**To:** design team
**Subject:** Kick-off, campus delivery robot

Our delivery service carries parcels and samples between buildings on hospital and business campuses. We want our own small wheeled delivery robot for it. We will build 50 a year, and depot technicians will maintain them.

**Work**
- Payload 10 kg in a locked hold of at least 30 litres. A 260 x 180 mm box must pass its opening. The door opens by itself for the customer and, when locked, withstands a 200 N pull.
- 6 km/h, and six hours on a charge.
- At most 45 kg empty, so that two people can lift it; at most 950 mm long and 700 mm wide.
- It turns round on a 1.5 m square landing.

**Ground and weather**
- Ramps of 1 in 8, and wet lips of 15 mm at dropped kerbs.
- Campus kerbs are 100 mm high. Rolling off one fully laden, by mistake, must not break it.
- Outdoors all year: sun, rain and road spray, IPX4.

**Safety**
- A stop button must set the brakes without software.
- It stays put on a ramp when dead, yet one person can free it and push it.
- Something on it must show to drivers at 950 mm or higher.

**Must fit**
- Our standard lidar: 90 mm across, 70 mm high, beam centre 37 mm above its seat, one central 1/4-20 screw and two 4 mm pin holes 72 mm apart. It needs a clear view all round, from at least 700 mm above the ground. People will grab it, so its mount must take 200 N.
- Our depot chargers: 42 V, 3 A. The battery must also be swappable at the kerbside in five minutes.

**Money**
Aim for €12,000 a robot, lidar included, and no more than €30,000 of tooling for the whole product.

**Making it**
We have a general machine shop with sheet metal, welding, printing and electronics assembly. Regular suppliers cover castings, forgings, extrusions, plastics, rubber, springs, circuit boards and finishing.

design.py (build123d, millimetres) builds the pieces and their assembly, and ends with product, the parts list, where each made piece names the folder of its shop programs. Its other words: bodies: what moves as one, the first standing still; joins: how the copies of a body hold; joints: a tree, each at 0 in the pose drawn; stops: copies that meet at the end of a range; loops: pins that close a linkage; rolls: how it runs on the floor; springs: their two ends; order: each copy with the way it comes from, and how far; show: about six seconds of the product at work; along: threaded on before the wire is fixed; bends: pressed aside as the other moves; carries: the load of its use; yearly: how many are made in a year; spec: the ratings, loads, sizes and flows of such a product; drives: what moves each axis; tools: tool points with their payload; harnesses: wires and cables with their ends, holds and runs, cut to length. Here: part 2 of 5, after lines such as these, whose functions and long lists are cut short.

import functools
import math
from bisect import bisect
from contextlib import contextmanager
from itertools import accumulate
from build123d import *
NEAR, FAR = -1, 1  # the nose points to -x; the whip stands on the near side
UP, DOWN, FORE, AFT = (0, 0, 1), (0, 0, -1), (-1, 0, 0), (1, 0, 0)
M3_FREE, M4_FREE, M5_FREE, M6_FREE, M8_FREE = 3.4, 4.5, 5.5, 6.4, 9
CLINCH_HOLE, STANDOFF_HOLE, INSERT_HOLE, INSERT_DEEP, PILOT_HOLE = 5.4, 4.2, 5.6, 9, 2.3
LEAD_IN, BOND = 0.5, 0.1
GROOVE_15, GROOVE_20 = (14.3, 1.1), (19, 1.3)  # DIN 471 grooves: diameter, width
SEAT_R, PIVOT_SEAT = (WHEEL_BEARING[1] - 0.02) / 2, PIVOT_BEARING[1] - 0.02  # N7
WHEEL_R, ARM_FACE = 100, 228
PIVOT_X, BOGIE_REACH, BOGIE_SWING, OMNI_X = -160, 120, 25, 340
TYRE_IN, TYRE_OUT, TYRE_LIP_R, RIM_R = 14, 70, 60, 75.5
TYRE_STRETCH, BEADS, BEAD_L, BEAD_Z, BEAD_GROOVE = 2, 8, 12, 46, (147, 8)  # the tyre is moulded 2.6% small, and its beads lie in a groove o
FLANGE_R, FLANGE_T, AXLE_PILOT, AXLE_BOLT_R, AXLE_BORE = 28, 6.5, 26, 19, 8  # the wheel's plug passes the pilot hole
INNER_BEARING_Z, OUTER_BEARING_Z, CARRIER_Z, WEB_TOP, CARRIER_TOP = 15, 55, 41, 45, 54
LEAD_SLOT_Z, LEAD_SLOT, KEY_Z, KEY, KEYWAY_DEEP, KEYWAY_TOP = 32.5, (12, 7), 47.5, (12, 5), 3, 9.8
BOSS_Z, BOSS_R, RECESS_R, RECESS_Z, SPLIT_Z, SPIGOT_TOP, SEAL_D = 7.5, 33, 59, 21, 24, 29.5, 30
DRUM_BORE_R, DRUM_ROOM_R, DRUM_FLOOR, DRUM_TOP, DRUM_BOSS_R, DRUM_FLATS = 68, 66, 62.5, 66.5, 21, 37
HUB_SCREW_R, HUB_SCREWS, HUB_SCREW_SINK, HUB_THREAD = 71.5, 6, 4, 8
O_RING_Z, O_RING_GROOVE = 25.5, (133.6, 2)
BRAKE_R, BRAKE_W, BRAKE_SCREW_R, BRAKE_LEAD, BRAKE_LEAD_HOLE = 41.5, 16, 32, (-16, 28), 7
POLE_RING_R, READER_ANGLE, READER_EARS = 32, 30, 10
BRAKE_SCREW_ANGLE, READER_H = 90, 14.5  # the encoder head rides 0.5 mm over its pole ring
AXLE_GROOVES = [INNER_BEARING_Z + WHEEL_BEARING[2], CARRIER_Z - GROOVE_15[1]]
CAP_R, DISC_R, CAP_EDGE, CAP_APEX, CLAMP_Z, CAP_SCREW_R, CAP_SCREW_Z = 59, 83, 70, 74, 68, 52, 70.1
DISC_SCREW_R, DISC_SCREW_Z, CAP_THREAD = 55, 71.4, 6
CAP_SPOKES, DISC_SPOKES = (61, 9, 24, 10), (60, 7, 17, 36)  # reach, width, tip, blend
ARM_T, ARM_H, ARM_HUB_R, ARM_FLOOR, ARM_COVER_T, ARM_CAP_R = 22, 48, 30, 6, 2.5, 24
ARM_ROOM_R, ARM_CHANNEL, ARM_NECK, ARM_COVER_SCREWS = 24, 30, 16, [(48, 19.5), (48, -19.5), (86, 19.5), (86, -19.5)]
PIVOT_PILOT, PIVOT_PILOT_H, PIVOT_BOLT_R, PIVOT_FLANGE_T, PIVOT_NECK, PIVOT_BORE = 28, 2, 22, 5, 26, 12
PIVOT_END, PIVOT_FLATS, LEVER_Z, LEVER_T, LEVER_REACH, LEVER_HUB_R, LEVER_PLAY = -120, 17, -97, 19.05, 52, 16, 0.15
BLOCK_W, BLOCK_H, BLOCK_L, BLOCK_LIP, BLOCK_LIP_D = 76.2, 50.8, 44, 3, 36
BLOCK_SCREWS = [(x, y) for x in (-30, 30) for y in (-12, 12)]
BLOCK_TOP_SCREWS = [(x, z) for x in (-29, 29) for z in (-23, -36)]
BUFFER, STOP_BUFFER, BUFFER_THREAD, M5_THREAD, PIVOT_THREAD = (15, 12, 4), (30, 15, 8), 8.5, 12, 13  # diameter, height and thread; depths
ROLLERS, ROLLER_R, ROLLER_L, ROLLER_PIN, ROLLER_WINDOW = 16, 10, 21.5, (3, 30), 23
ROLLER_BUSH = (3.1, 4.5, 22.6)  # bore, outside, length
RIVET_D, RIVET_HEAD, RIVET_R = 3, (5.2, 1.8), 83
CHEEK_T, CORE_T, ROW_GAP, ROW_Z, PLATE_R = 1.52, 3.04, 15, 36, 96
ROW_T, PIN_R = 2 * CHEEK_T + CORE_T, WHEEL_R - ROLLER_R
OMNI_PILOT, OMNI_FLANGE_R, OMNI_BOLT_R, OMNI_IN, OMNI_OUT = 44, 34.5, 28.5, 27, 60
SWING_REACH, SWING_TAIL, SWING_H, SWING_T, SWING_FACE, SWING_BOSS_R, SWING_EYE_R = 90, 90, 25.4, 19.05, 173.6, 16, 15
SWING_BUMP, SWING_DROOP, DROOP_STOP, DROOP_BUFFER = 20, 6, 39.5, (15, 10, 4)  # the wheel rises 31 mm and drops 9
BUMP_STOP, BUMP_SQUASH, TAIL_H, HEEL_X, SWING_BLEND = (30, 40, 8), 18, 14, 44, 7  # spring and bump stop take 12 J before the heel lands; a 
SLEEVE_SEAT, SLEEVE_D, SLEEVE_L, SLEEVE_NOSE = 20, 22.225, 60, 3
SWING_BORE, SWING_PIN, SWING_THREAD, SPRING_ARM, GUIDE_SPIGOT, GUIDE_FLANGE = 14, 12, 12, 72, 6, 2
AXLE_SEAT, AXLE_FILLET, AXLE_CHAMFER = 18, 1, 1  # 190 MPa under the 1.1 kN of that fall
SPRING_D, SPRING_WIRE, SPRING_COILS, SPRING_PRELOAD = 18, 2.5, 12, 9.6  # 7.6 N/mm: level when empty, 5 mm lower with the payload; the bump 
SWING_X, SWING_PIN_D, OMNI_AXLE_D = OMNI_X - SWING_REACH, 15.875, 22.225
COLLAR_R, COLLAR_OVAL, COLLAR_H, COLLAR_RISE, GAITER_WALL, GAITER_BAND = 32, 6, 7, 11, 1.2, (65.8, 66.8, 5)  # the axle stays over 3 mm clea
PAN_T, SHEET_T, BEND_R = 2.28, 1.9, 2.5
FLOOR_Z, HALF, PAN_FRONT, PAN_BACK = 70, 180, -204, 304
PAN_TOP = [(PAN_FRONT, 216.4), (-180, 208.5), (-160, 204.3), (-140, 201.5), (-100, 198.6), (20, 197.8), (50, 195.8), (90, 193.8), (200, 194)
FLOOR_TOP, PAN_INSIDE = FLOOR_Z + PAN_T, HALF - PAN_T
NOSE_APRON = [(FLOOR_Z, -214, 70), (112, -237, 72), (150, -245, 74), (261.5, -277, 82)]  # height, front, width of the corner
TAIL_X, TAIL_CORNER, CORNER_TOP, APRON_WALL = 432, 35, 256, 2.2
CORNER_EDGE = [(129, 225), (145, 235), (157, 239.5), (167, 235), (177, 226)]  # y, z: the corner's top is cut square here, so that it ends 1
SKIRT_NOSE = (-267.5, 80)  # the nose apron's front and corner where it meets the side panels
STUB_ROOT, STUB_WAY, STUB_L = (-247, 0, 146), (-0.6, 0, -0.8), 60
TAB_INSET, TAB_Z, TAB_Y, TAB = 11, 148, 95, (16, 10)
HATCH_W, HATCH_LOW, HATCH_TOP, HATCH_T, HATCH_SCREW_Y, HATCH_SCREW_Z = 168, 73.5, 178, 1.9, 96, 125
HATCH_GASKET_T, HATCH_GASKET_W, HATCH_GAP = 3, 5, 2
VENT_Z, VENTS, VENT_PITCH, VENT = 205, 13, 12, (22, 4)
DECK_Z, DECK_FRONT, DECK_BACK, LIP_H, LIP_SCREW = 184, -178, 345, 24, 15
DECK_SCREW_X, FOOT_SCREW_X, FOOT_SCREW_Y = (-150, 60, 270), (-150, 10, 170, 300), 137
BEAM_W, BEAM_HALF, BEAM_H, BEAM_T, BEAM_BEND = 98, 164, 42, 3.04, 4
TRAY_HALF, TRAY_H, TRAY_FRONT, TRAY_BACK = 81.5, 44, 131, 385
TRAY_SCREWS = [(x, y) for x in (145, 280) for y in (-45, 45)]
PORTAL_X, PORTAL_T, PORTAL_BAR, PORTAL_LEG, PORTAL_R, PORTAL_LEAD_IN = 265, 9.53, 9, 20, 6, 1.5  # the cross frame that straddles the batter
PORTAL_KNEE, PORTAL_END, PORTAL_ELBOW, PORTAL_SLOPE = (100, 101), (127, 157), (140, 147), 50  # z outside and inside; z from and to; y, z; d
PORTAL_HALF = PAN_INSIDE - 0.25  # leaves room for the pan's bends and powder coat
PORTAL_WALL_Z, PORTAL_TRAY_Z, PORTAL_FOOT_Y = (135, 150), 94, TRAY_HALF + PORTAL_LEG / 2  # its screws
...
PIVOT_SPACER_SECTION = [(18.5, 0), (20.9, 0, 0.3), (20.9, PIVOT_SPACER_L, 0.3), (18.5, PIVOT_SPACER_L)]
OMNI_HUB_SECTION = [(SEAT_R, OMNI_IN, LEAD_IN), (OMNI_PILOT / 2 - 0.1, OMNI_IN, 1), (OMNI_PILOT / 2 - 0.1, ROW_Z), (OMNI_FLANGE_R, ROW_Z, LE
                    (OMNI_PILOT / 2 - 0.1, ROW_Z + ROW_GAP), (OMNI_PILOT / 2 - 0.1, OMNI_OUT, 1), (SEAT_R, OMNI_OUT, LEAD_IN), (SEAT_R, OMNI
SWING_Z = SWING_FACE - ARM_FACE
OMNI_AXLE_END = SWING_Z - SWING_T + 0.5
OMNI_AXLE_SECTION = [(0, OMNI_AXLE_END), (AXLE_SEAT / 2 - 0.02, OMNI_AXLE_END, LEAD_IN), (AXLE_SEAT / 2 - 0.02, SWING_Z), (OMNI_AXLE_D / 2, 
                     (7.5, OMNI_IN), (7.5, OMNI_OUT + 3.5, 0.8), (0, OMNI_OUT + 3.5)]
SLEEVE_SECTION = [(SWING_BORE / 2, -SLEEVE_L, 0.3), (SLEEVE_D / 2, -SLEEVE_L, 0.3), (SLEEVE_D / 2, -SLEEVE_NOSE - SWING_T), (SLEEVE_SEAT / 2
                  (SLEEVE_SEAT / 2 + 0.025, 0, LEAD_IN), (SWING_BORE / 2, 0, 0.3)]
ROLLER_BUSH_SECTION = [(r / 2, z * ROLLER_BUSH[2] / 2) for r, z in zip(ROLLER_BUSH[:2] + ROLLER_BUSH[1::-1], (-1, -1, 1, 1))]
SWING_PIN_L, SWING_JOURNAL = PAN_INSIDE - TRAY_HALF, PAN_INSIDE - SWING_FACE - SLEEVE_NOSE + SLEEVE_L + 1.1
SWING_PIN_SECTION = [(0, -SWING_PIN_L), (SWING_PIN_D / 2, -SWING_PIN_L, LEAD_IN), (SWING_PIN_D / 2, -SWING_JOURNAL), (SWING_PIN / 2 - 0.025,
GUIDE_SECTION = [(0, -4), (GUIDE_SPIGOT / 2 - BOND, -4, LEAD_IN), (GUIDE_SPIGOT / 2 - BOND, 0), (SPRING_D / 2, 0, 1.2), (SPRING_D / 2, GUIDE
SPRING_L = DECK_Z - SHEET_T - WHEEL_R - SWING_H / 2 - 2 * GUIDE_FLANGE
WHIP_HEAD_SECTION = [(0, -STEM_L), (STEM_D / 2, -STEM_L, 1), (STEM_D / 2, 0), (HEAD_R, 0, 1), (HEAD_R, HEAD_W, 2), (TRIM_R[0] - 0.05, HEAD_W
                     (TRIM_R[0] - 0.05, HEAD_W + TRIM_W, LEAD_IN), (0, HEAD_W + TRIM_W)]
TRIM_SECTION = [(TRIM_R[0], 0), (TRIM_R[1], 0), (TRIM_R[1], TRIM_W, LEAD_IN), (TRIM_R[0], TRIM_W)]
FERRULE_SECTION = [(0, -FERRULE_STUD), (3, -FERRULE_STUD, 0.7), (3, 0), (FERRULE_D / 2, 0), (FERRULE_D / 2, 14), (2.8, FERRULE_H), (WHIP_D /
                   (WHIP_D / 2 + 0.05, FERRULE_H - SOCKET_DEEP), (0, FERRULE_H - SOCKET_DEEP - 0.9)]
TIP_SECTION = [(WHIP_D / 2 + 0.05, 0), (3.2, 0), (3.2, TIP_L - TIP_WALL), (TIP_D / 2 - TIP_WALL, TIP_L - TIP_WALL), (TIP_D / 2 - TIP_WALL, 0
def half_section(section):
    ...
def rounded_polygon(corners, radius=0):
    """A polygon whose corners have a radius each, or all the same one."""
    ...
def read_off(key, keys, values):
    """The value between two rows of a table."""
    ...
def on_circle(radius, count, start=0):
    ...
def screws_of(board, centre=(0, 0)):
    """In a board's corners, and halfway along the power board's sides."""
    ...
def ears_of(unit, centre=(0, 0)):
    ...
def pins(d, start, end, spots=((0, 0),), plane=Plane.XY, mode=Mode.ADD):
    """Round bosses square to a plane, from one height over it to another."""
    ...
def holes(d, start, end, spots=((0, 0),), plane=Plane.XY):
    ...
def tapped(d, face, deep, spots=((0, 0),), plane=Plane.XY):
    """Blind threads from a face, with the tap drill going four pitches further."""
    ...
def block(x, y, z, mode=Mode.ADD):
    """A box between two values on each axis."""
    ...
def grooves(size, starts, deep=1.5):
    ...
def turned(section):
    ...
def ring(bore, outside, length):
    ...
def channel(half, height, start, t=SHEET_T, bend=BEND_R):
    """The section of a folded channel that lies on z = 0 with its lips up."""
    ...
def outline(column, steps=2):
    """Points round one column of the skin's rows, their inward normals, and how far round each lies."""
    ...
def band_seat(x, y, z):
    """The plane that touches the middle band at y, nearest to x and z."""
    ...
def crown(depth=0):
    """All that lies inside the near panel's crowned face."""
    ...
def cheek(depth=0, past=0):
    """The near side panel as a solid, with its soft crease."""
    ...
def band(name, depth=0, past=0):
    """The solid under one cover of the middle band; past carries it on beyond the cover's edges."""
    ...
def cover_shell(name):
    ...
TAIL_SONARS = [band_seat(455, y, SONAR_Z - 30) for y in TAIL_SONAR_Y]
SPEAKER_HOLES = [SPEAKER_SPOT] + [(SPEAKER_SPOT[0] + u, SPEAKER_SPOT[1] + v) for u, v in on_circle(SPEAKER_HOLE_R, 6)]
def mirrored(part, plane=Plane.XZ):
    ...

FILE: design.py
def across_band(name, profile):
    """A strip under a cross seam. The profile's corners lie so far from the seam toward its fixed cover, and so deep under the skin."""
    seam, way = map(Vector, CROSS_SEAMS[name])
    (spine, spine_in, _), (rim, rim_in, _) = outline(SPINE, 40), outline(RIM, 40)
    near, sections = [k for k, point in enumerate(spine) if (point - seam).length < 100], []
    for y in ((FRAME_Y - 0.2) * k / 4 for k in range(-4, 5)):
        share, rows = (y / BAND) ** 2, []
        for k in near:
            inward = (spine_in[k] + (rim_in[k] - spine_in[k]) * share).normalized()
            inward *= math.hypot(1, (rim[k] - spine[k]).dot(inward) * 2 * y / BAND**2)
            rows.append((spine[k] + (rim[k] - spine[k]) * share + inward * WALL + Vector(0, y, 0), inward))
        rows.sort(key=lambda row: row[0].dot(way))
        runs = [0, *accumulate((b[0] - a[0]).length for a, b in zip(rows, rows[1:]))]
        points, normals = zip(*rows)
        middle = read_off(seam.dot(way), [point.dot(way) for point in points], runs)
        dip = FACET_DIP * (1 - share) ** 3 if name == "nose" else 0
        sections.append(Wire.make_polygon([read_off(middle + s, runs, points) + read_off(middle + s, runs, normals) * (depth - WALL - dip * min(s, 0)) for s, depth in profile]))
    with BuildPart() as strip:
        add(Solid.make_loft(sections))
    return strip.part


def make_cross_seal(name):
    """Sponge strip in a lap, under the edges of two covers"""
    return across_band(name, [(-SEAL_W / 2, SEAL_TOP), (SEAL_W / 2, SEAL_TOP), (SEAL_W / 2, SEAL_SEAT), (-SEAL_W / 2, SEAL_SEAT)])


def lap(name):
    """A channel bonded under one cover's edge, which reaches under the next cover and backs their seal"""
    inner, lip, floor, land = SEAL_W / 2 + 0.3, SEAL_SEAT - 1.5, SEAL_SEAT + LEDGE_T, WALL + BOND
    outer, end = inner + LEDGE_T, inner + LAP_LAND
    return across_band(name, [(-outer, lip), (-inner, lip), (-inner, SEAL_SEAT), (inner, SEAL_SEAT), (inner, land), (end, land),
                              (end, land + LEDGE_T), (outer, land + LEDGE_T), (outer, floor), (-outer, floor)])


def make_nose_lap():
    return lap("nose")


def make_lid_lap():
    return lap("lid")


def make_hinge_lap():
    return lap("hinge")


def make_tail_lap():
    return lap("tail")


def make_brow_cover():
    with BuildPart() as cover:
        cover_shell("brow")
    return cover.part


def make_lid_skin():
    with BuildPart() as cover:
        cover_shell("lid")
    return cover.part


def make_roof_cover():
    with BuildPart() as cover:
        cover_shell("roof")
        holes(ARCH_LEG_D + 1, BRIDGE_Z, ARCH_TOP, ARCH_LEGS)
        holes(LIDAR_CABLE_HOLE, BRIDGE_Z, ARCH_TOP, [LIDAR_CABLE_AT])
    return cover.part


def make_tail_cover():
    """Carries the stop button, key switch, charge socket and speaker on a flat"""
    with BuildPart() as cover:
        cover_shell("tail")
        with Locations(*TAIL_SONARS):
            Cylinder(SONAR_HOLE / 2, 4 * WALL, mode=Mode.SUBTRACT)
        holes(PANEL_22, -2 * WALL, 1, [STOP_SPOT, KEY_SPOT, CHARGE_SPOT], TAIL_FACET)  # IEC 60947-5-1 size 22
        holes(CAMERA_HOLE, -2 * WALL, 1, [TAIL_CAMERA], TAIL_FACET)
        holes(SPEAKER_HOLE, -2 * WALL, 1, SPEAKER_HOLES, TAIL_FACET)
    return cover.part


def make_switch_plate():
    """Clamped behind the tail cover by the panel nuts, it spreads a blow on the stop button"""
    with BuildPart() as plate:
        with BuildSketch():
            with Locations((0, 5)):
                RectangleRounded(140, 78, 14)
            with Locations(SPEAKER_SPOT):
                Circle(22, mode=Mode.SUBTRACT)
        extrude(amount=SHEET_T)
        holes(PANEL_22, 0, SHEET_T, [STOP_SPOT, KEY_SPOT, CHARGE_SPOT])
    return plate.part


def lug(kind):
    """Bonded under a cover's edge in a jig that has the side frames' holes, and screwed to the frame"""
    slope, drop, top = LUG_SLOPES[kind], LUG_DROPS[kind], -BOND if kind == "Slant lug" else 0  # the brow twists, and takes a thicker bond
    with BuildPart() as part:
        with BuildSketch(Plane.XZ):
            Polygon((-LUG_W / 2, -drop - 6), (LUG_W / 2, -drop - 6), (LUG_W / 2, top - slope * LUG_W / 2), (-LUG_W / 2, top + slope * LUG_W / 2), align=None)
        extrude(amount=LUG_L / 2, both=True)
        fillet(part.edges().filter_by(Axis.Z), 3)
        holes(INSERT_HOLE, LUG_W / 2 - INSERT_DEEP, LUG_W / 2, [(0, -drop)], Plane.YZ)
    return part.part


def make_sheer_lug():
    return lug("Sheer lug")


def make_steep_lug():
    return lug("Steep lug")


def make_slant_lug():
    return lug("Slant lug")


def make_flat_lug():
    return lug("Flat lug")


# ---------------------------------------------------------------- arch and whip
def arch_section(half, grown=0):
    """The area under one of the arch's outlines, grown outward by so much."""
    curve = Edge.make_spline([Vector(point) for point in half], tangents=[Vector(0, 1), Vector(-1, 0)])
    points = [curve @ (k / 8) + (curve % (k / 8)).cross(Vector(UP)) * grown for k in range(9)]
    with BuildSketch(Plane.YZ.offset(LIDAR_X)) as sketch:
        with BuildLine():
            for side in (NEAR, FAR):
                Spline(*[(side * p.X, p.Y) for p in points], tangents=[(0, 1), (-side, 0)])
            for p in (points[0], points[-1]):
                Line((-p.X, p.Y), (p.X, p.Y))
        make_face()
    return sketch.sketch


def arch_plan(inset=0):
    """Seen from above, its legs widen toward their feet."""
    front = [(x + inset, -y) for x, y in ARCH_FRONT[:0:-1]] + [(x + inset, y) for x, y in ARCH_FRONT]
    with BuildSketch(Plane.XY.offset(BRIDGE_Z)) as sketch:
        with BuildLine():
            Spline(*front)
            Polyline(front[-1], (ARCH_BACK - inset, front[-1][1]), (ARCH_BACK - inset, front[0][1]), front[0])
        make_face()
    return sketch.sketch


def arch_body(inset=0):
    """The bow with its rounded edges, and the lidar's pad on its crown."""
    underside = ARCH_INNER[-1][1] + LINER_T + 2 * BOND
    with BuildPart() as body:
        extrude(arch_section(ARCH_OUTER, -inset), 60, both=True)
        extrude(arch_plan(inset), 200, UP, mode=Mode.INTERSECT)
        fillet([e for e in body.edges() if abs(e.tangent_at(0.5).X) < 0.7 and e.center().Z > ARCH_OUTER[1][1]], ARCH_ROUND - inset)
        with BuildSketch(Plane.XY.offset(underside + inset)):
            with Locations((LIDAR_X, 0)):
                Ellipse(LIDAR_PAD[0] - inset, LIDAR_PAD[1] - inset)
        extrude(amount=ARCH_TOP - underside - 2 * inset)
        fillet(body.edges().group_by(Axis.Z)[-1], 2)
    return body.part


def make_arch():
    liner_top = ARCH_INNER[-1][1] + LINER_T
    with BuildPart() as arch:
        add(arch_body())
        with BuildPart(mode=Mode.SUBTRACT):  # the cable way
            add(arch_body(ARCH_WALL))
            for x, y in ARCH_LEGS:
                way, side = math.copysign(1, x - LIDAR_X), math.copysign(1, y)
                block((x - 7 * way, x + 30 * way), (y - 5.5 * side, y + 30 * side), (BRIDGE_Z, 652), Mode.SUBTRACT)
        extrude(arch_section(ARCH_INNER, LINER_T + 2 * BOND), 60, both=True, mode=Mode.SUBTRACT)
        add(band("roof", -ARCH_BED, 4), mode=Mode.SUBTRACT)
        pins(ARCH_LEG_D - 0.2, BRIDGE_Z, 650, ARCH_LEGS)
        holes(INSERT_HOLE, BRIDGE_Z, BRIDGE_Z + INSERT_DEEP, ARCH_LEGS)
        pins(8, liner_top, ARCH_TOP - 1, ARCH_LINER_SCREWS)
        holes(PILOT_HOLE, liner_top, liner_top + 10, ARCH_LINER_SCREWS)
        pins(18, ARCH_TOP - 6, ARCH_TOP - 1, [(LIDAR_X, 0)])
        holes(6.8, liner_top, ARCH_TOP, [(LIDAR_X, 0)])  # 1/4-20 tripod screw, ISO 1222
        holes(14, liner_top, ARCH_TOP, [(LIDAR_X, LIDAR_OUTLET_Y)])
        pins(3.8, ARCH_TOP - 1, ARCH_TOP + 3, [(LIDAR_X + k * LIDAR_PIN_X, 0) for k in (-1, 1)])
    return arch.part


def make_arch_liner():
    with BuildPart() as liner:
        extrude(arch_section(ARCH_INNER, LINER_T), 60, both=True)
        extrude(arch_plan(1), 200, UP, mode=Mode.INTERSECT)
        with BuildPart(mode=Mode.SUBTRACT):  # open below only: its front and back close the arch, so that it is no handle
            extrude(arch_section(ARCH_INNER), 60, both=True)
            extrude(arch_plan(1 + LINER_T), 200, UP, mode=Mode.INTERSECT)
        add(band("roof", -ARCH_BED, 4), mode=Mode.SUBTRACT)
        holes(M3_FREE, 760, ARCH_TOP, ARCH_LINER_SCREWS)
    return liner.part


def make_arch_bedding(side):
    """Sealant under a foot of the arch; it closes round the legs and the lidar's cable."""
    with BuildPart() as bed:
        extrude(arch_plan(), 60, UP)
        block((ARCH_FRONT[0][0], ARCH_BACK), (side * ARCH_INNER[0][0], side * ARCH_OUTER[1][0]), (BRIDGE_Z, ARCH_TOP), Mode.INTERSECT)
        add(band("roof", -ARCH_BED, 4), mode=Mode.INTERSECT)
        add(band("roof", 0, 6), mode=Mode.SUBTRACT)
        holes(ARCH_LEG_D - 0.2, BRIDGE_Z, ARCH_TOP, ARCH_LEGS)
        holes(4.2, BRIDGE_Z, ARCH_TOP, [LIDAR_CABLE_AT])
    return bed.part


WHIP_PLACE = Plane((WHIP_AT[0], 0, WHIP_AT[1]), x_dir=AFT, z_dir=(0, -1, 0))


def make_whip_stub():
    with BuildPart() as stub:
        revolve(half_section([(0, 152), (STUB_R + 3, 152), (STUB_R + 0.5, 182), (STUB_R, STUB_Y), (0, STUB_Y)]), Axis.Z)
        add(crown(-0.2).moved(WHIP_PLACE.location.inverse()), mode=Mode.SUBTRACT)
        pins(WHIP_HOLE - 0.4, STUB_FOOT, STUB_Y - 20)  # its spigot passes the panel
        holes(STEM_D + 2 * BOND, STUB_Y - STEM_L - 1, STUB_Y)
        holes(PILOT_HOLE, STUB_FOOT, STUB_FOOT + 9, STUB_SCREWS)
    return stub.part


def make_whip_head():
    with BuildPart() as head:
        revolve(half_section(WHIP_HEAD_SECTION), Axis.Z)
        tapped(6, -FERRULE_SEAT, FERRULE_THREAD, [(0, HEAD_W / 2)], Plane.XZ)
        holes(FERRULE_D + 0.5, -HEAD_R - 1, -FERRULE_SEAT, [(0, HEAD_W / 2)], Plane.XZ)
    return head.part


def make_trim_ring():
    return turned(TRIM_SECTION)


def make_whip_ferrule():
    with BuildPart() as ferrule:
        revolve(half_section(FERRULE_SECTION), Axis.Z)
        grooves(FERRULE_RELIEF, [-FERRULE_RELIEF[1]])
    return ferrule.part


def make_whip_rod():
    with BuildPart() as rod:
        pins(WHIP_D, 0, WHIP_L)
    return rod.part


def make_whip_tip():
    """A light cup, open below, that shows to drivers from all round"""
    return turned(TIP_SECTION)


# ---------------------------------------------------------------- drive wheel
def make_tyre():
    """Its seat is drawn as moulded. Stretched onto the drum it grips with 40 N m, and it is levered off when worn."""
    middle = (TYRE_IN + TYRE_OUT) / 2
    with BuildPart() as tyre:
        with BuildSketch(Plane.XZ):
            with Locations((RIM_R, middle)):
                Ellipse(WHEEL_R - RIM_R, middle - TYRE_IN)
            Polygon((TYRE_LIP_R, DRUM_TOP), (RIM_R, DRUM_TOP), (RIM_R, TYRE_OUT), (TYRE_LIP_R + 1.5, TYRE_OUT), (TYRE_LIP_R, TYRE_OUT - 1.5), align=None)
            Rectangle(RIM_R, DRUM_TOP, align=Align.MIN, mode=Mode.SUBTRACT)  # a lip on the outer side only
            Polygon((RIM_R - TYRE_STRETCH, SPLIT_Z + 2), (RIM_R, SPLIT_Z), (RIM_R, DRUM_TOP), (RIM_R - TYRE_STRETCH, DRUM_TOP), align=None)
        revolve(axis=Axis.Z)
        with BuildSketch(Plane.XY.offset(BEAD_Z + 0.5)):
            with PolarLocations(RIM_R, BEADS):
                Rectangle(BEAD_L, BEAD_L)
            Circle(BEAD_GROOVE[0] / 2 - TYRE_STRETCH, mode=Mode.SUBTRACT)
        extrude(amount=BEAD_GROOVE[1] - 1)
    return tyre.part


def flatted(radius, across):
    with BuildSketch() as sketch:
        Circle(radius)
        Rectangle(3 * radius, across, mode=Mode.INTERSECT)
    return sketch.sketch


def drum_pocket():
    with BuildSketch() as sketch:
        Circle(DRUM_ROOM_R - 0.5)
        with PolarLocations(DRUM_ROOM_R, 3):  # lobes keep the cap's screw holes blind
            SlotCenterToCenter(2 * (DRUM_ROOM_R - CAP_SCREW_R), 9, mode=Mode.SUBTRACT)
        fillet(sketch.vertices().sort_by_distance((0, 0, 0))[-6:], 8.5)
        add(flatted(DRUM_BOSS_R, DRUM_FLATS), mode=Mode.SUBTRACT)  # the flats drive the brake disc
    return sketch.sketch


def make_drum():
    with BuildPart() as drum:
        revolve(half_section(DRUM_SECTION), Axis.Z)
        extrude(Pos(Z=OUTER_BEARING_Z) * drum_pocket(), DRUM_FLOOR - OUTER_BEARING_Z, mode=Mode.SUBTRACT)
        boss = [e for e in drum.edges().filter_by_position(Axis.Z, OUTER_BEARING_Z - 0.01, OUTER_BEARING_Z + 0.01) if SEAT_R + 1 < math.hypot((e @ 0.5).X, (e @ 0.5).Y) < DRUM_BOSS_R + 1]
        chamfer(boss, 1)  # leads the flats into the brake disc
        grooves(BEAD_GROOVE, [BEAD_Z], 3)
        tapped(3, SPLIT_Z, HUB_THREAD, on_circle(HUB_SCREW_R, HUB_SCREWS))
        tapped(3, DRUM_TOP, -CAP_THREAD, on_circle(CAP_SCREW_R, 3))
    return drum.part


def make_hub_cover():
    with BuildPart() as cover:
        revolve(half_section(HUB_COVER_SECTION), Axis.Z)
        revolve(half_section([(BOSS_R + 0.5, TYRE_IN), (RECESS_R, TYRE_IN), (RECESS_R, RECESS_Z), (BOSS_R + 0.5, RECESS_Z)]), Axis.Z, mode=Mode.SUBTRACT)
        grooves(O_RING_GROOVE, [O_RING_Z])
        holes(M3_FREE, TYRE_IN, SPLIT_Z, on_circle(HUB_SCREW_R, HUB_SCREWS))
        holes(6, TYRE_IN, TYRE_IN + HUB_SCREW_SINK, on_circle(HUB_SCREW_R, HUB_SCREWS))
    return cover.part


def make_motor_axle():
    with BuildPart() as axle:
        revolve(half_section(AXLE_SECTION), Axis.Z)
        grooves(GROOVE_15, AXLE_GROOVES)
        holes(5, 0, FLANGE_T, on_circle(AXLE_BOLT_R, 4, 45))
        for z, size, floor in ((LEAD_SLOT_Z, LEAD_SLOT, 0), (KEY_Z, KEY, 7.5 - KEYWAY_DEEP)):  # the leads' way in; DIN 6885 keyway
            with BuildSketch(Plane.XZ.offset(-floor)):
                with Locations((0, z)):
                    SlotOverall(*size, rotation=90)
            extrude(amount=-8, mode=Mode.SUBTRACT)
    return axle.part


READER_PLACE = Rot(Z=READER_ANGLE) * Pos(POLE_RING_R, 0, CARRIER_Z) * Rot(X=180)
READER_SCREWS = [tuple((READER_PLACE * Pos(0, y)).position)[:2] for y in (-READER_EARS, READER_EARS)]
BRAKE_SCREWS = on_circle(BRAKE_SCREW_R, 3, BRAKE_SCREW_ANGLE)


def make_stator_carrier():
    with BuildPart() as carrier:
        revolve(half_section(CARRIER_SECTION), Axis.Z)
        block((-KEY[1] / 2, KEY[1] / 2), (0, KEYWAY_TOP), (CARRIER_Z, CARRIER_TOP), Mode.SUBTRACT)
        holes(M3_FREE, CARRIER_Z, WEB_TOP, BRAKE_SCREWS)
        holes(3, CARRIER_Z, WEB_TOP, READER_SCREWS)
        holes(BRAKE_LEAD_HOLE, CARRIER_Z, WEB_TOP, [BRAKE_LEAD])
    return carrier.part


def spokes(reach, width, tip, blend, play=0):
    """Three spokes with flared tips."""
    with BuildSketch() as sketch:
        with PolarLocations(0, 3):
            Rectangle(reach, width, align=(Align.MIN, Align.CENTER))
        fillet(sketch.vertices().sort_by_distance((0, 0, 0))[:3], blend)
        with PolarLocations(0, 3):
            Polygon((reach - 9, -width / 2), (reach - 2, -tip / 2), (reach, -tip / 2), (reach, tip / 2), (reach - 2, tip / 2), (reach - 9, width / 2), align=None)
        if play:
            offset(amount=play, kind=Kind.INTERSECTION)
    return sketch.sketch


def dome(radius, base, sunk=0):
    rise = CAP_APEX - CAP_EDGE
    with BuildSketch(Plane.XZ) as sketch:
        with BuildLine():
            Polyline((0, CAP_APEX - sunk), (0, base), (radius, base), (radius, CAP_EDGE - sunk))
            RadiusArc((radius, CAP_EDGE - sunk), (0, CAP_APEX - sunk), -(radius**2 + rise**2) / (2 * rise))
        make_face()
    return sketch.sketch


def wheel_cap(radius, pattern, screw_r):
    revolve(dome(radius, DRUM_TOP), Axis.Z)
    with BuildPart() as hollows:
        revolve(dome(radius - 2, DRUM_TOP - 1, 1.8), Axis.Z)
        extrude(Pos(Z=DRUM_TOP - 2) * spokes(*pattern, play=2), 12, mode=Mode.SUBTRACT)
    add(hollows.part, mode=Mode.SUBTRACT)
    extrude(Pos(Z=CLAMP_Z) * spokes(*pattern, play=0.25), 10, mode=Mode.SUBTRACT)
    holes(M3_FREE, 0, CAP_APEX, on_circle(screw_r, 3))


def spoke_clamp(radius, pattern, screw_r, screw_z):
    with BuildPart() as clamp:
        revolve(dome(radius, CLAMP_Z, 0.5), Axis.Z)
        extrude(Pos(Z=DRUM_TOP) * spokes(*pattern), 10, mode=Mode.INTERSECT)
        with BuildSketch(Plane.XY.offset(DRUM_TOP)):
            with PolarLocations(32, 3):
                SlotOverall(26, 1.8)
        extrude(amount=10, mode=Mode.SUBTRACT)
        with Locations(*[(x, y, screw_z) for x, y in on_circle(screw_r, 3)]):
            CounterSinkHole(M3_FREE / 2, 3.36, counter_sink_angle=90)
    return clamp.part


def make_wheel_cap():
    with BuildPart() as cap:
        wheel_cap(CAP_R, CAP_SPOKES, CAP_SCREW_R)
    return cap.part


def make_cap_clamp():
    return spoke_clamp(CAP_R, CAP_SPOKES, CAP_SCREW_R, CAP_SCREW_Z)


def make_omni_disc():
    with BuildPart() as disc:
        pins(9, ROW_Z + ROW_GAP + ROW_T, DRUM_TOP, on_circle(DISC_SCREW_R, 3))
        wheel_cap(DISC_R, DISC_SPOKES, DISC_SCREW_R)
    return disc.part


def make_disc_clamp():
    return spoke_clamp(DISC_R, DISC_SPOKES, DISC_SCREW_R, DISC_SCREW_Z)


# ---------------------------------------------------------------- bogie
AXLE_SPOTS = [(-BOGIE_REACH, 0), (BOGIE_REACH, 0)]
AXLE_BOLTS = [(x + u, v) for x, _ in AXLE_SPOTS for u, v in on_circle(AXLE_BOLT_R, 4, 45)]
PIVOT_BOLTS = on_circle(PIVOT_BOLT_R, 4, 45)
ARM_SCREWS = [(k * x, k * y) for k in (-1, 1) for x, y in ARM_COVER_SCREWS]


def arm_outline():
    with BuildSketch() as sketch:
        Rectangle(2 * BOGIE_REACH, ARM_H)
        Circle(ARM_HUB_R)
        with Locations(*AXLE_SPOTS):
            Circle(FLANGE_R)
        fillet([v for v in sketch.vertices() if abs(abs(v.Y) - ARM_H / 2) < 0.01], 20)
    return sketch.sketch


def arm_pocket():
    with BuildSketch() as sketch:
        Rectangle(2 * BOGIE_REACH, ARM_NECK)
        with Locations((-75, 0), (75, 0)):
            SlotOverall(96, ARM_CHANNEL)
        with Locations(*AXLE_SPOTS):
            Circle(ARM_ROOM_R)
    return sketch.sketch


def make_bogie_arm():
    with BuildPart() as arm:
        extrude(arm_outline(), -ARM_T)
        extrude(Pos(Z=-ARM_T) * arm_pocket(), ARM_T - ARM_FLOOR, mode=Mode.SUBTRACT)
        holes(PIVOT_PILOT, -ARM_T, PIVOT_PILOT_H - ARM_T)
        holes(AXLE_PILOT, -ARM_T, 0, AXLE_SPOTS)
        holes(M5_FREE, -ARM_T, 0, AXLE_BOLTS)
        tapped(5, -ARM_T, M5_THREAD + 1, PIVOT_BOLTS)
        tapped(3, -ARM_T, HUB_THREAD, ARM_SCREWS)
    return arm.part


def make_arm_cover():
    """Bedded in sealant on the arm's inner face and round the pivot's flange, with z toward the chassis."""
    with BuildPart() as cover:
        with BuildSketch():
            add(arm_outline())
            with Locations((PIVOT_BOLT_R, 0)):
                Rectangle(2 * BOGIE_REACH, 2 * ARM_H, align=(Align.MIN, Align.CENTER), mode=Mode.INTERSECT)
            Circle(FLANGE_R + 2 * BOND, mode=Mode.SUBTRACT)
        extrude(amount=ARM_COVER_T)
        pins(2 * ARM_CAP_R, 0, 7, AXLE_SPOTS[1:])
        fillet(cover.edges().group_by(Axis.Z)[-1], 3)
        holes(2 * ARM_CAP_R - 6, 0, 4.5, AXLE_SPOTS[1:])
        holes(M3_FREE, 0, ARM_COVER_T, ARM_COVER_SCREWS)
    return cover.part


def make_pivot_shaft():
    with BuildPart() as shaft:
        revolve(half_section(PIVOT_SECTION), Axis.Z)
        grooves(GROOVE_20, PIVOT_GROOVES)
        holes(M5_FREE, -ARM_T - PIVOT_FLANGE_T, -ARM_T, PIVOT_BOLTS)
        for side in (-1, 1):
            block((-10, 10), (side * PIVOT_FLATS / 2, side * 11), (PIVOT_END, LEVER_Z), Mode.SUBTRACT)
    return shaft.part

def make_pivot_block():
    with BuildPart() as housing:
        block((-BLOCK_W / 2, BLOCK_W / 2), (-BLOCK_H / 2, BLOCK_H / 2), (-BLOCK_L, 0))
        holes(PIVOT_SEAT, BLOCK_LIP - BLOCK_L, 0)
        chamfer(housing.edges().filter_by(GeomType.CIRCLE).sort_by(Axis.Z)[-1], LEAD_IN)
        holes(BLOCK_LIP_D, -BLOCK_L, 0)
        tapped(5, 0, -M5_THREAD, BLOCK_SCREWS)
        tapped(5, -BLOCK_H / 2, M5_THREAD, BLOCK_TOP_SCREWS, Plane.XZ)
    return housing.part


def make_pivot_spacer():
    return turned(PIVOT_SPACER_SECTION)


def lever_outline():
    """Each flank of its blade comes flat onto a buffer at the end of the swing: both motors' 24 N m press it with 460 N, or 0.9 MPa."""
    swing, face = math.radians(BOGIE_SWING), BEAM_W / 2 - BEAM_T - STOP_BUFFER[1]
    low = LEVER_REACH - STOP_BUFFER[0] / 2
    x, y = face * math.cos(swing) - low * math.sin(swing), face * math.sin(swing) + low * math.cos(swing)
    with BuildSketch() as sketch:
        add(rounded_polygon([(-LEVER_HUB_R, -LEVER_HUB_R, 12), (LEVER_HUB_R, -LEVER_HUB_R, 12), (x, y, 5), (0, face / math.sin(swing), 1), (-x, y, 5)]))
        add(flatted(10.15, PIVOT_FLATS + LEVER_PLAY), mode=Mode.SUBTRACT)
        fillet(sketch.vertices().sort_by_distance((0, 0, 0))[:4], 3)
    return sketch.sketch


def make_stop_lever():
    with BuildPart() as lever:
        extrude(lever_outline(), -LEVER_T)
    return lever.part


# ---------------------------------------------------------------- omni wheel and its suspension
ROLLER_START = 90 / ROLLERS  # a row that is turned over lies half a pitch on
RIVET_SPOTS = on_circle(RIVET_R, ROLLERS, -ROLLER_START)  # one in each tooth keeps the plates shut over the pins


def omni_plate(t, pin_slots):
    with BuildPart() as plate:
        with BuildSketch():
            Circle(PLATE_R)
            Circle(OMNI_PILOT / 2, mode=Mode.SUBTRACT)
            with PolarLocations(PIN_R, ROLLERS, ROLLER_START):
                RectangleRounded(2 * ROLLER_R + 3, ROLLER_WINDOW, 1.5, mode=Mode.SUBTRACT)
                if pin_slots:
                    Rectangle(ROLLER_PIN[0] + 0.1, ROLLER_PIN[1] + 0.3, mode=Mode.SUBTRACT)
            with PolarLocations(53, 6, 30):
                Circle(17, mode=Mode.SUBTRACT)
        extrude(amount=t)
        holes(M4_FREE, 0, t, on_circle(OMNI_BOLT_R, 6))
        holes(M3_FREE, 0, t, on_circle(DISC_SCREW_R, 6))
        holes(RIVET_D + 0.1, 0, t, RIVET_SPOTS)
    return plate.part


def make_omni_cheek():
    return omni_plate(CHEEK_T, False)


def make_omni_core():
    return omni_plate(CORE_T, True)


def make_roller():
    """Cured onto its bush, which turns on a fixed pin and takes the end thrust."""
    bore, end = ROLLER_BUSH[1] / 2, math.sqrt(WHEEL_R**2 - (ROLLER_L / 2) ** 2) - PIN_R
    with BuildPart() as roller:
        with BuildSketch(Plane.XZ) as section:
            with BuildLine():
                Polyline((end, ROLLER_L / 2), (bore, ROLLER_L / 2), (bore, -ROLLER_L / 2), (end, -ROLLER_L / 2))
                ThreePointArc((end, -ROLLER_L / 2), (ROLLER_R, 0), (end, ROLLER_L / 2))
            make_face()
            chamfer(section.vertices().group_by(Axis.X)[-1], 1)
        revolve(axis=Axis.Z)
    return roller.part


def make_roller_bush():
    return turned(ROLLER_BUSH_SECTION)


def make_omni_hub():
    with BuildPart() as hub:
        revolve(half_section(OMNI_HUB_SECTION), Axis.Z)
        holes(4, ROW_Z, ROW_Z + ROW_GAP, on_circle(OMNI_BOLT_R, 6))
    return hub.part


def make_omni_axle():
    with BuildPart() as axle:
        revolve(half_section(OMNI_AXLE_SECTION), Axis.Z)
        fillet(axle.edges().filter_by(GeomType.CIRCLE).sort_by_distance((AXLE_SEAT / 2, 0, SWING_Z))[0], AXLE_FILLET)
        grooves(GROOVE_15, [OMNI_OUT])
        tapped(5, OMNI_AXLE_END, M5_THREAD)
    return axle.part


def swing_outline():
    """At full bump its tail lies level on the squashed bump stop, and its heel stands on the pan's floor."""
    floor = FLOOR_TOP - WHEEL_R
    tail, end = floor + BUMP_STOP[1] - BUMP_SQUASH + TAIL_H / 2, SWING_TAIL + BUMP_STOP[0] / 2 - 3
    with BuildSketch() as sketch:
        SlotCenterPoint((SWING_REACH / 2, 0), (SWING_REACH, 0), SWING_H)
        with Locations(Rot(Z=-SWING_BUMP) * Pos(-end / 2, tail)):
            SlotCenterToCenter(end, TAIL_H)
        with Locations(Rot(Z=-SWING_BUMP) * Pos(-HEEL_X, (floor + tail + 5) / 2)):
            SlotOverall(tail + 5 - floor, TAIL_H, rotation=90)
        Circle(SWING_BOSS_R)
        with Locations((SWING_REACH, 0)):
            Circle(SWING_EYE_R)
        offset(amount=SWING_BLEND)
        offset(amount=-SWING_BLEND)
    return sketch.sketch


def make_swing_arm():
    with BuildPart() as arm:
        extrude(swing_outline(), SWING_T / 2, both=True)
        holes(SLEEVE_SEAT, -SWING_T, SWING_T)
        holes(AXLE_SEAT, -SWING_T, SWING_T, [(SWING_REACH, 0)])
        chamfer([e for e in arm.edges().filter_by(GeomType.CIRCLE) if abs(e.radius - AXLE_SEAT / 2) < 0.01], AXLE_CHAMFER)
        holes(GUIDE_SPIGOT, -SWING_H / 2, 6 - SWING_H / 2, [(SPRING_ARM, 0)], Plane.XZ)
    return arm.part


def make_swing_sleeve():
    """Pressed into the arm, it sets the bushes 52 mm apart against the wheel's overhang."""
    return turned(SLEEVE_SECTION)


def make_swing_pin():
    with BuildPart() as pin:
        revolve(half_section(SWING_PIN_SECTION), Axis.Z)
        tapped(6, 0, -SWING_THREAD)
        tapped(6, -SWING_PIN_L, SWING_THREAD)
    return pin.part


def make_spring_guide():
    return turned(GUIDE_SECTION)


def make_wheel_spring():
    return ring(SPRING_D - 2 * SPRING_WIRE, SPRING_D, SPRING_L)


# ---------------------------------------------------------------- chassis
SWING_Y, LEVER_Y = SWING_FACE - SWING_T / 2, ARM_FACE + LEVER_Z - LEVER_T / 2
BEAM_Z = WHEEL_R + BLOCK_H / 2
DROOP_SPOTS = [(SWING_X + DROOP_STOP, side * SWING_Y) for side in (NEAR, FAR)]
BUMP_SPOTS = [(SWING_X - SWING_TAIL, side * (SWING_FACE - BUMP_STOP[0] / 2 + 1)) for side in (NEAR, FAR)]
PORTAL_WALL_SCREWS, PORTAL_FEET = [(PORTAL_X, z) for z in PORTAL_WALL_Z], [(PORTAL_X, side * PORTAL_FOOT_Y) for side in (NEAR, FAR)]
TAB_X = {"nose": PAN_FRONT + TAB_INSET, "tail": PAN_BACK - TAB_INSET}
FLOOR_STANDOFFS = [spot for centre in DRIVER_SPOTS for spot in screws_of(DRIVER_BOARD, centre)] + screws_of(POWER_BOARD, POWER_SPOT)


def make_chassis_pan():
    def side_holes(d, spots):
        holes(d, -HALF, HALF, [(x, z - FLOOR_Z) for x, z in spots], Plane.XZ)

    with BuildPart() as pan:
        extrude(channel(HALF, 160, PAN_FRONT, PAN_T), PAN_BACK - PAN_FRONT)
        with BuildSketch(Plane.XZ):
            Polygon(*[(x, z - FLOOR_Z) for x, z in PAN_TOP], (PAN_BACK, 170), (PAN_FRONT, 170), align=None)
        extrude(amount=HALF, both=True, mode=Mode.SUBTRACT)
        side_holes(PIVOT_NECK + 3, [(PIVOT_X, WHEEL_R)])
        side_holes(M5_FREE, [(PIVOT_X + u, WHEEL_R + v) for u, v in BLOCK_SCREWS] + PORTAL_WALL_SCREWS)
        side_holes(M6_FREE, [(SWING_X, WHEEL_R)])
        side_holes(M4_FREE, [(x, DECK_Z - LIP_SCREW) for x in DECK_SCREW_X] + [(x, TAB_Z) for x in TAB_X.values()])
        holes(M4_FREE, 0, PAN_T, DROOP_SPOTS + PACK_STOPS + TRAY_SCREWS + [(x, side * TAB_Y) for x in TAB_X.values() for side in (NEAR, FAR)])
        holes(STANDOFF_HOLE, 0, PAN_T, FLOOR_STANDOFFS)
        holes(M5_FREE, 0, PAN_T, PORTAL_FEET)
        holes(M8_FREE, 0, PAN_T, BUMP_SPOTS)
        holes(DRAIN, 0, PAN_T, PAN_DRAINS)
        holes(PIPE_D + 0.4, 0, PAN_T, PIPE_SPOTS)
    return pan.part


def apron_tabs(end, way):
    """A lip and four tabs with inserts that reach into the pan"""
    x, (wide, thick) = TAB_X[end], TAB
    reach = (x - way * 7, x + way * (TAB_INSET + 7))
    root = (x + way * (TAB_INSET + 0.5), reach[1])
    for side in (NEAR, FAR):
        block(reach, (side * (PAN_INSIDE - thick), side * PAN_INSIDE), (TAB_Z - wide / 2, TAB_Z + wide / 2))
        block(root, (side * (PAN_INSIDE - 1), side * (HALF - 1)), (TAB_Z - wide / 2, TAB_Z + wide / 2))
        block(reach, (side * TAB_Y - wide / 2, side * TAB_Y + wide / 2), (FLOOR_TOP, FLOOR_TOP + thick))
        block(root, (side * TAB_Y - wide / 2, side * TAB_Y + wide / 2), (FLOOR_Z + 1, FLOOR_TOP + 1))
    for inset, t, length in ((1, PAN_T + 1, 3), (PAN_T + 0.3, 1.7, -5.5)):
        extrude(Pos(Z=FLOOR_Z + inset) * channel(HALF - inset, TAB_Z - FLOOR_Z, root[0], t), way * length, AFT)
    holes(INSERT_HOLE, -HALF, HALF, [(x, TAB_Z)], Plane.XZ)
    holes(INSERT_HOLE, FLOOR_Z, FLOOR_TOP + thick, [(x, side * TAB_Y) for side in (NEAR, FAR)])


def clear_of_panels():
    """The wall ends where it squeezes the skirt seals."""
    room = cheek(SEAL_BITE - SEAL_T, 0.01)
    for side in (room, room.mirror(Plane.XZ)):
        add(side, mode=Mode.SUBTRACT)


def skirt_line():
    """The middle of the near wall's top, seen from above: round the nose apron, along the pan and round the tail apron."""
    (front, corner), inset = SKIRT_NOSE, PAN_T / 2
    nose = [(PAN_FRONT + (PAN_FRONT - front - inset) * u, corner - HALF + (corner - inset) * v) for u, v in on_circle(1, 28)[16:22]]
    tail = [(TAIL_X - TAIL_CORNER + u, TAIL_CORNER - HALF + v) for u, v in on_circle(TAIL_CORNER - inset, 16, -90)[:5]]
    return nose + [(x, inset - HALF) for x in range(-185, 390, 20)] + tail + [(TAIL_X - inset, -BAND - 4)]


@functools.cache
def make_near_skirt_seal():
    """Stuck under the side panel from nose to tail. The chassis's wall presses into it, and turns the water down its outside"""
    tops, sections = [cheek(SEAL_BITE - SEAL_T, 0.01).find_intersection_points(Axis((x, y, 0), UP))[0] for x, y in skirt_line()], []
    for (before, _), (top, normal), (after, _) in zip(tops[:1] + tops, tops, tops[1:] + tops[-1:]):
        across = normal.cross(after - before).normalized() * SEAL_W / 2
        back = [cheek(0, 0.02).find_intersection_points(Axis(top + across * k, -normal))[0][0] for k in (-1, 0, 1)]
        sections.append(Wire.make_polygon(back + [point + normal * SEAL_T for point in back[::-1]]))
    with BuildPart() as seal:
        add(Solid.make_loft(sections, ruled=True))
    return seal.part


def make_far_skirt_seal():
    return mirrored(make_near_skirt_seal())


def nose_apron_section(z, front, corner, inset):
    back = PAN_FRONT - 0.3
    with BuildSketch(Plane.XY.offset(z)) as sketch:
        with Locations((back, 0)):
            Rectangle(2 * (back - front - inset), 2 * (HALF - corner))
            with Locations((0, HALF - corner), (0, corner - HALF)):
                Ellipse(back - front - inset, corner - inset)
            Rectangle(HALF, 3 * HALF, align=(Align.MIN, Align.CENTER), mode=Mode.SUBTRACT)
    return sketch.sketch


def make_nose_apron():
    (floor, *first), *rest = NOSE_APRON
    with BuildPart() as apron:
        loft([nose_apron_section(*row, 0) for row in NOSE_APRON], ruled=True)
        with BuildSketch(Plane.XZ):  # the ledge along its lower crease
            Polygon((-236, 110), (-232, 112), (-238, 138), (-245, 128), (-244, 120), align=None)
        extrude(amount=HALF - 74, both=True)
        loft([nose_apron_section(*row, APRON_WALL + 0.2) for row in [(floor + APRON_WALL, first[0] - 1, first[1]), *rest]], ruled=True, mode=Mode.SUBTRACT)
        clear_of_panels()
        apron_tabs("nose", -1)
        pins(13, -16, 0, plane=Plane(STUB_ROOT, z_dir=STUB_WAY))
        holes(7, -20, 0, plane=Plane(STUB_ROOT, z_dir=STUB_WAY))
        holes(11, 0, 6, plane=Plane(STUB_ROOT, z_dir=STUB_WAY))
    return apron.part


def collar_oval(radius):
    with BuildSketch() as sketch:
        Ellipse(radius, radius + COLLAR_OVAL)
    return sketch.sketch


def make_tail_apron():
    hatch_screws = [(side * HATCH_SCREW_Y, HATCH_SCREW_Z) for side in (NEAR, FAR)]
    with BuildPart() as apron:
        for inset, mode in ((0, Mode.ADD), (APRON_WALL, Mode.SUBTRACT)):
            with BuildSketch(Plane.XY.offset(FLOOR_Z + inset)):
                RectangleRounded(2 * (TAIL_X - inset), 2 * (HALF - inset), TAIL_CORNER - inset)
                with Locations((PAN_BACK + SEAM - inset, 0)):
                    Rectangle(TAIL_X, 3 * HALF, align=(Align.MIN, Align.CENTER), mode=Mode.INTERSECT)
            extrude(amount=CORNER_TOP - FLOOR_Z, mode=mode)
        block((PAN_BACK, TAIL_X), (-BAND, BAND), (TAIL_Z - SEAM, CORNER_TOP), Mode.SUBTRACT)
        clear_of_panels()
        with BuildSketch(Plane.YZ.offset(TAIL_X - TAIL_CORNER)):
            with BuildLine():
                Spline(*CORNER_EDGE)
                Polyline(CORNER_EDGE[-1], (CORNER_EDGE[-1][0], CORNER_TOP), (CORNER_EDGE[0][0], CORNER_TOP), CORNER_EDGE[0])
            make_face()
            mirror(about=Plane.YZ)
        extrude(amount=TAIL_CORNER + 1, dir=AFT, mode=Mode.SUBTRACT)
        apron_tabs("tail", 1)
        block((PAN_BACK - 10, PAN_BACK + 10), (-TRAY_HALF - 1, TRAY_HALF + 1), (FLOOR_Z + APRON_WALL, FLOOR_TOP + 5), Mode.SUBTRACT)  # here the battery tray laps the seam
        holes(SPRING_D + 5, TAB_Z - TAB[0], TAB_Z + TAB[0], [(SWING_X + SPRING_ARM - 10, side * SWING_Y) for side in (NEAR, FAR)])  # room for the springs at full bump
        for side in (NEAR, FAR):  # the omni axles rise and fall in the gaiters' collars
            extrude(Plane.XZ.offset(side * (HALF - 1)) * Pos(OMNI_X, WHEEL_R + COLLAR_RISE) * collar_oval(COLLAR_R), side * (COLLAR_H + 1))
        extrude(Plane.XZ * Pos(OMNI_X, WHEEL_R + COLLAR_RISE) * collar_oval(COLLAR_R - 2), HALF + COLLAR_H, both=True, mode=Mode.SUBTRACT)
        block((TAIL_X - 5, TAIL_X), (-HATCH_W / 2, HATCH_W / 2), (HATCH_LOW, HATCH_TOP), Mode.SUBTRACT)
        pins(12, TAIL_X - 10, TAIL_X + HATCH_GAP, hatch_screws, Plane.YZ)
        holes(INSERT_HOLE, TAIL_X - 10, TAIL_X + HATCH_GAP, hatch_screws, Plane.YZ)
        with BuildSketch(Plane.YZ.offset(TAIL_X)):  # vents
            with Locations((0, VENT_Z)), GridLocations(VENT_PITCH, 1, VENTS, 1):
                SlotOverall(*VENT, rotation=90)
        extrude(amount=-5, mode=Mode.SUBTRACT)
        for wall, mode in ((1.5, Mode.ADD), (0, Mode.SUBTRACT)):  # a baffle, open at the top, turns spray back out
            half = VENTS * VENT_PITCH / 2 + wall
            block((TAIL_X - 10 - wall, TAIL_X - APRON_WALL), (-half, half), (VENT_Z - VENT[0] / 2 - 0.5 - wall, VENT_Z + VENT[0]), mode)
        holes(12, FLOOR_Z, FLOOR_TOP, [(PACK_LUG_X, 0)])  # room for the thumb screw's tip
        holes(DRAIN, FLOOR_Z, FLOOR_TOP, TAIL_DRAINS)
    return apron.part


def make_battery_hatch():
    with BuildPart() as hatch:
        with BuildSketch():
            with Locations((0, (HATCH_LOW + HATCH_TOP) / 2 + 2 - HATCH_SCREW_Z)):
                RectangleRounded(2 * HATCH_SCREW_Y + 20, HATCH_TOP - HATCH_LOW + 11, 6)
        extrude(amount=HATCH_T)
        holes(M4_FREE, 0, HATCH_T, [(side * HATCH_SCREW_Y, 0) for side in (NEAR, FAR)])
    return hatch.part


def make_hatch_gasket():
    with BuildPart() as gasket:
        with BuildSketch():
            with Locations((0, FLOOR_Z - HATCH_SCREW_Z)):
                RectangleRounded(HATCH_W + 2 * HATCH_GASKET_W, HATCH_TOP + HATCH_GASKET_W - FLOOR_Z, 3, align=(Align.CENTER, Align.MIN))
        extrude(amount=HATCH_GASKET_T)
        block((-HATCH_W / 2, HATCH_W / 2), (HATCH_LOW - HATCH_SCREW_Z, HATCH_TOP - HATCH_SCREW_Z), (0, HATCH_GASKET_T), Mode.SUBTRACT)
    return gasket.part


def make_cross_beam():
    """Ties the two pivot blocks together and carries the bogies' buffers on its lips; its x lies across the robot."""
    with BuildPart() as beam:
        extrude(channel(BEAM_W / 2, BEAM_H, -BEAM_HALF, BEAM_T, BEAM_BEND), 2 * BEAM_HALF)
        holes(M5_FREE, 0, BEAM_T, [(side * (PAN_INSIDE + z), x) for side in (NEAR, FAR) for x, z in BLOCK_TOP_SCREWS])
        holes(M8_FREE, -BEAM_W, BEAM_W, [(side * LEVER_Y, WHEEL_R + LEVER_REACH - BEAM_Z) for side in (NEAR, FAR)], Plane.XZ)
        with BuildSketch():
            with Locations((-LEVER_Y, 0), (LEVER_Y, 0)):
                RectangleRounded(LEVER_T + 4, 66, 2)
            RectangleRounded(180, 60, 15)
        extrude(amount=BEAM_T, mode=Mode.SUBTRACT)
    return beam.part


def make_battery_tray():
    with BuildPart() as tray:
        extrude(channel(TRAY_HALF, TRAY_H, TRAY_FRONT), TRAY_BACK - TRAY_FRONT)
        holes(CLINCH_HOLE, 0, SHEET_T, TRAY_SCREWS + [(PACK_LUG_X, 0)])
        holes(M6_FREE, -TRAY_HALF, TRAY_HALF, [(SWING_X, WHEEL_R - FLOOR_TOP)], Plane.XZ)
        holes(M5_FREE, -TRAY_HALF, TRAY_HALF, [(PORTAL_X, PORTAL_TRAY_Z - FLOOR_TOP)], Plane.XZ)
        holes(90, 0, SHEET_T, [(212, 0)])
    return tray.part


def portal_outline():
    """Its x lies across the robot, and its y is the robot's z."""
    (low, high), (elbow, crook), leg, top = PORTAL_END, PORTAL_ELBOW, TRAY_HALF + PORTAL_LEG, DECK_Z - SHEET_T
    bar, rise = top - PORTAL_BAR, math.tan(math.radians(PORTAL_SLOPE))
    window = [(elbow - (bar - crook) / rise, bar), (elbow, crook), (TRAY_HALF, PORTAL_KNEE[1])]
    underside, shoulder = [(leg, PORTAL_KNEE[0]), (elbow, low)], [(elbow + (top - high) / rise, high), (elbow, top)]
    with BuildSketch() as sketch:
        Polygon((0, top), (0, bar), *window, (TRAY_HALF, FLOOR_TOP), (leg, FLOOR_TOP), *underside, (PORTAL_HALF, low), (PORTAL_HALF, high), *shoulder, align=None)
        fillet([sketch.vertices().sort_by_distance((*corner, 0))[0] for corner in window + underside + shoulder], PORTAL_R)
        chamfer([sketch.vertices().sort_by_distance(corner)[0] for corner in ((TRAY_HALF, FLOOR_TOP, 0), (PORTAL_HALF, low, 0))], PORTAL_LEAD_IN)
        mirror(about=Plane.YZ)
    return sketch.sketch


def make_cross_frame():
    """Ties the tray's walls, which hold the swing pins' inner ends, to the pan's floor and walls against the omni wheels' overhang. The deck lies on it"""
    with BuildPart() as frame:
        extrude(portal_outline(), PORTAL_T / 2, both=True)
        tapped(5, -FLOOR_TOP, -M5_THREAD, [(y, 0) for _, y in PORTAL_FEET], Plane.XZ)
        holes(5, -HALF, HALF, [(PORTAL_TRAY_Z, 0)], Plane.YZ)
        for side in (NEAR, FAR):
            tapped(5, side * PORTAL_HALF, -side * M5_THREAD, [(z, 0) for z in PORTAL_WALL_Z], Plane.YZ)
    return frame.part


def make_deck():
    """Drawn with its lips up; it is fitted with them down. It roofs the boards in the pan. With its six screws out and three plug pairs parted behind the hatch, it lifts off with the body, which then stands on these lips."""
    with BuildPart() as deck:
        extrude(channel(PAN_INSIDE, LIP_H, DECK_FRONT), DECK_BACK - DECK_FRONT)
        holes(CLINCH_HOLE, -HALF, HALF, [(x, LIP_SCREW) for x in DECK_SCREW_X], Plane.XZ)
        holes(CLINCH_HOLE, 0, SHEET_T, [(x, side * FOOT_SCREW_Y) for x in FOOT_SCREW_X for side in (NEAR, FAR)])
        holes(GUIDE_SPIGOT, 0, SHEET_T, [(SWING_X + SPRING_ARM, side * SWING_Y) for side in (NEAR, FAR)])
        holes(PIPE_HOLE, 0, SHEET_T, PIPE_SPOTS)
        holes(M4_FREE, 0, SHEET_T, PACK_BUFFERS)
    return deck.part


# ---------------------------------------------------------------- body frame, tub and lid
def lug_place(x, z, side):
    """Under a cover's edge, with x toward the side frame and z toward the cover."""
    y = side * (FRAME_Y - LUG_W / 2)
    seat = band_seat(x, y, z)
    outward = Vector(seat.z_dir.X, 0, seat.z_dir.Z)
    return Plane(seat.origin - outward.normalized() * (WALL + 3 * BOND) / outward.length, x_dir=(0, side, 0), z_dir=outward).location


def lamp_place(side):
    slant = math.radians(LAMP_SLANT)
    return Plane((LAMP_SPOT[0], side * FRAME_OUT, LAMP_SPOT[1]), x_dir=(math.cos(slant), 0, math.sin(slant)), z_dir=(0, side, 0)).location


@functools.cache
def make_near_frame():
    """Its x and y are the robot's x and z; its foot is folded outward."""
    points, normals, _ = outline(RIM, 4)
    edge = [(q.X, q.Z) for q in (p + n * FRAME_INSET for p, n in zip(points, normals)) if q.Z > (290 if q.X < 0 else 240)]
    foot, bend = (DECK_FRONT, DECK_BACK - 20), DECK_Z + BEND_R + SHEET_T
    lug_screws = [(lug_place(x, z, NEAR) * Pos(Z=-LUG_DROPS[kind])).position for spots in LUG_SPOTS.values() for kind, x, z in spots]
    lamp_screws = [(lamp_place(NEAR) * Pos(x, 0)).position for x in LAMP_POSTS]
    with BuildPart() as frame:
        with BuildSketch():
            with BuildLine():
                Spline(*edge)
                Polyline(edge[-1], (405, 212), (foot[1] + 40, bend + 8), (foot[1], bend + 8), (foot[1], bend), (foot[0], bend), (foot[0], 210), (-250, 232), (-268, 268), edge[0])
            make_face()
            for window in FRAME_WINDOWS:
                add(rounded_polygon(window, 10), mode=Mode.SUBTRACT)
        extrude(amount=SHEET_T, dir=UP)
        with BuildPart():
            extrude(Pos(Y=DECK_Z + 50) * channel(50, LIP_H, foot[0]), foot[1] - foot[0])
            block(foot, (DECK_Z, bend), (0, LIP_H), Mode.INTERSECT)
        holes(M4_FREE, -bend, -DECK_Z, [(x, FOOT_SCREW_Y - FRAME_Y) for x in FOOT_SCREW_X], Plane.XZ)
        holes(CLINCH_HOLE, 0, SHEET_T, [spot for pair in PANEL_SCREWS.values() for spot in pair])
        holes(M4_FREE, 0, SHEET_T, [(p.X, p.Z) for p in lug_screws] + [HINGE, FOOT_ROD, TUB_SCREWS[1]] + LATCH_SCREWS + EYE_SCREWS + [spot for spots in CROSS_SCREWS.values() for spot in spots])
        holes(M3_FREE, 0, SHEET_T, [(p.X, p.Z) for p in lamp_screws] + GUTTER_SCREWS)
        with BuildSketch():
            with Locations(TUB_SCREWS[0]):
                SlotCenterToCenter(TUB_SLOT, M4_FREE)
        extrude(amount=SHEET_T, mode=Mode.SUBTRACT)
    return frame.part


def make_far_frame():
    return mirrored(make_near_frame(), Plane.XY)


def make_bulkhead():
    """Its x is the robot's z, and its y the robot's -y."""
    def flat(spots):
        return [(z, -y) for y, z in spots]

    with BuildPart() as plate:
        extrude(channel(FRAME_Y, LIP_H, BULKHEAD_LOW), BULKHEAD_TOP - BULKHEAD_LOW)
        holes(CLINCH_HOLE, -BAND, BAND, [(z, LIP_SCREW) for z in BULKHEAD_SCREW_Z], Plane.XZ)
        holes(CLINCH_HOLE, 0, SHEET_T, flat(ears_of(COMPUTER, COMPUTER_SPOT) + ears_of(RADIO, RADIO_SPOT)))
        holes(STANDOFF_HOLE, 0, SHEET_T, flat(screws_of(BODY_BOARD, BODY_BOARD_SPOT)))
        holes(70, 0, SHEET_T, flat([BODY_BOARD_SPOT]))
    return plate.part


def make_gutter():
    """Roofs the computer and its plugs, and catches what drips from the open lid and its goosenecks, up to 30 degrees aft of plumb; a pipe at each end drains it."""
    (front, back), (low, top), knee = GUTTER_X, GUTTER_Z, PIPE_SPOTS[0][0] + PIPE_D
    with BuildPart() as gutter:
        for wall, mode in ((0, Mode.ADD), (GUTTER_WALL, Mode.SUBTRACT)):
            with BuildPart(mode=mode) as trough:
                with BuildSketch(Plane.XZ):
                    Polygon((front + wall, low + wall), (knee, low + wall), (back - wall, low + GUTTER_FALL + wall), (back - wall, top), (front + wall, top), align=None)
                extrude(amount=FRAME_Y - wall, both=True)
                chamfer(trough.edges().filter_by(Axis.Z).group_by(Axis.X)[-1], GUTTER_CORNER - wall / 2)
        for side in (NEAR, FAR):
            pins(7, side * FRAME_Y, side * (FRAME_Y - 11), GUTTER_SCREWS, Plane.XZ)
            holes(PILOT_HOLE, side * FRAME_Y, side * (FRAME_Y - 9), GUTTER_SCREWS, Plane.XZ)
        pins(PIPE_D + 2 * GUTTER_WALL, low - PIPE_SOCKET, low, PIPE_SPOTS)
        holes(PIPE_D + 2 * BOND, low - PIPE_SOCKET, low, PIPE_SPOTS)
        chamfer(gutter.edges().group_by(Axis.Z)[0], LEAD_IN)
        holes(PIPE_D - 2 * PIPE_WALL, low, low + GUTTER_WALL, PIPE_SPOTS)
    return gutter.part


def make_drain_pipe():
    return ring(PIPE_D - 2 * PIPE_WALL, PIPE_D, PIPE_L)
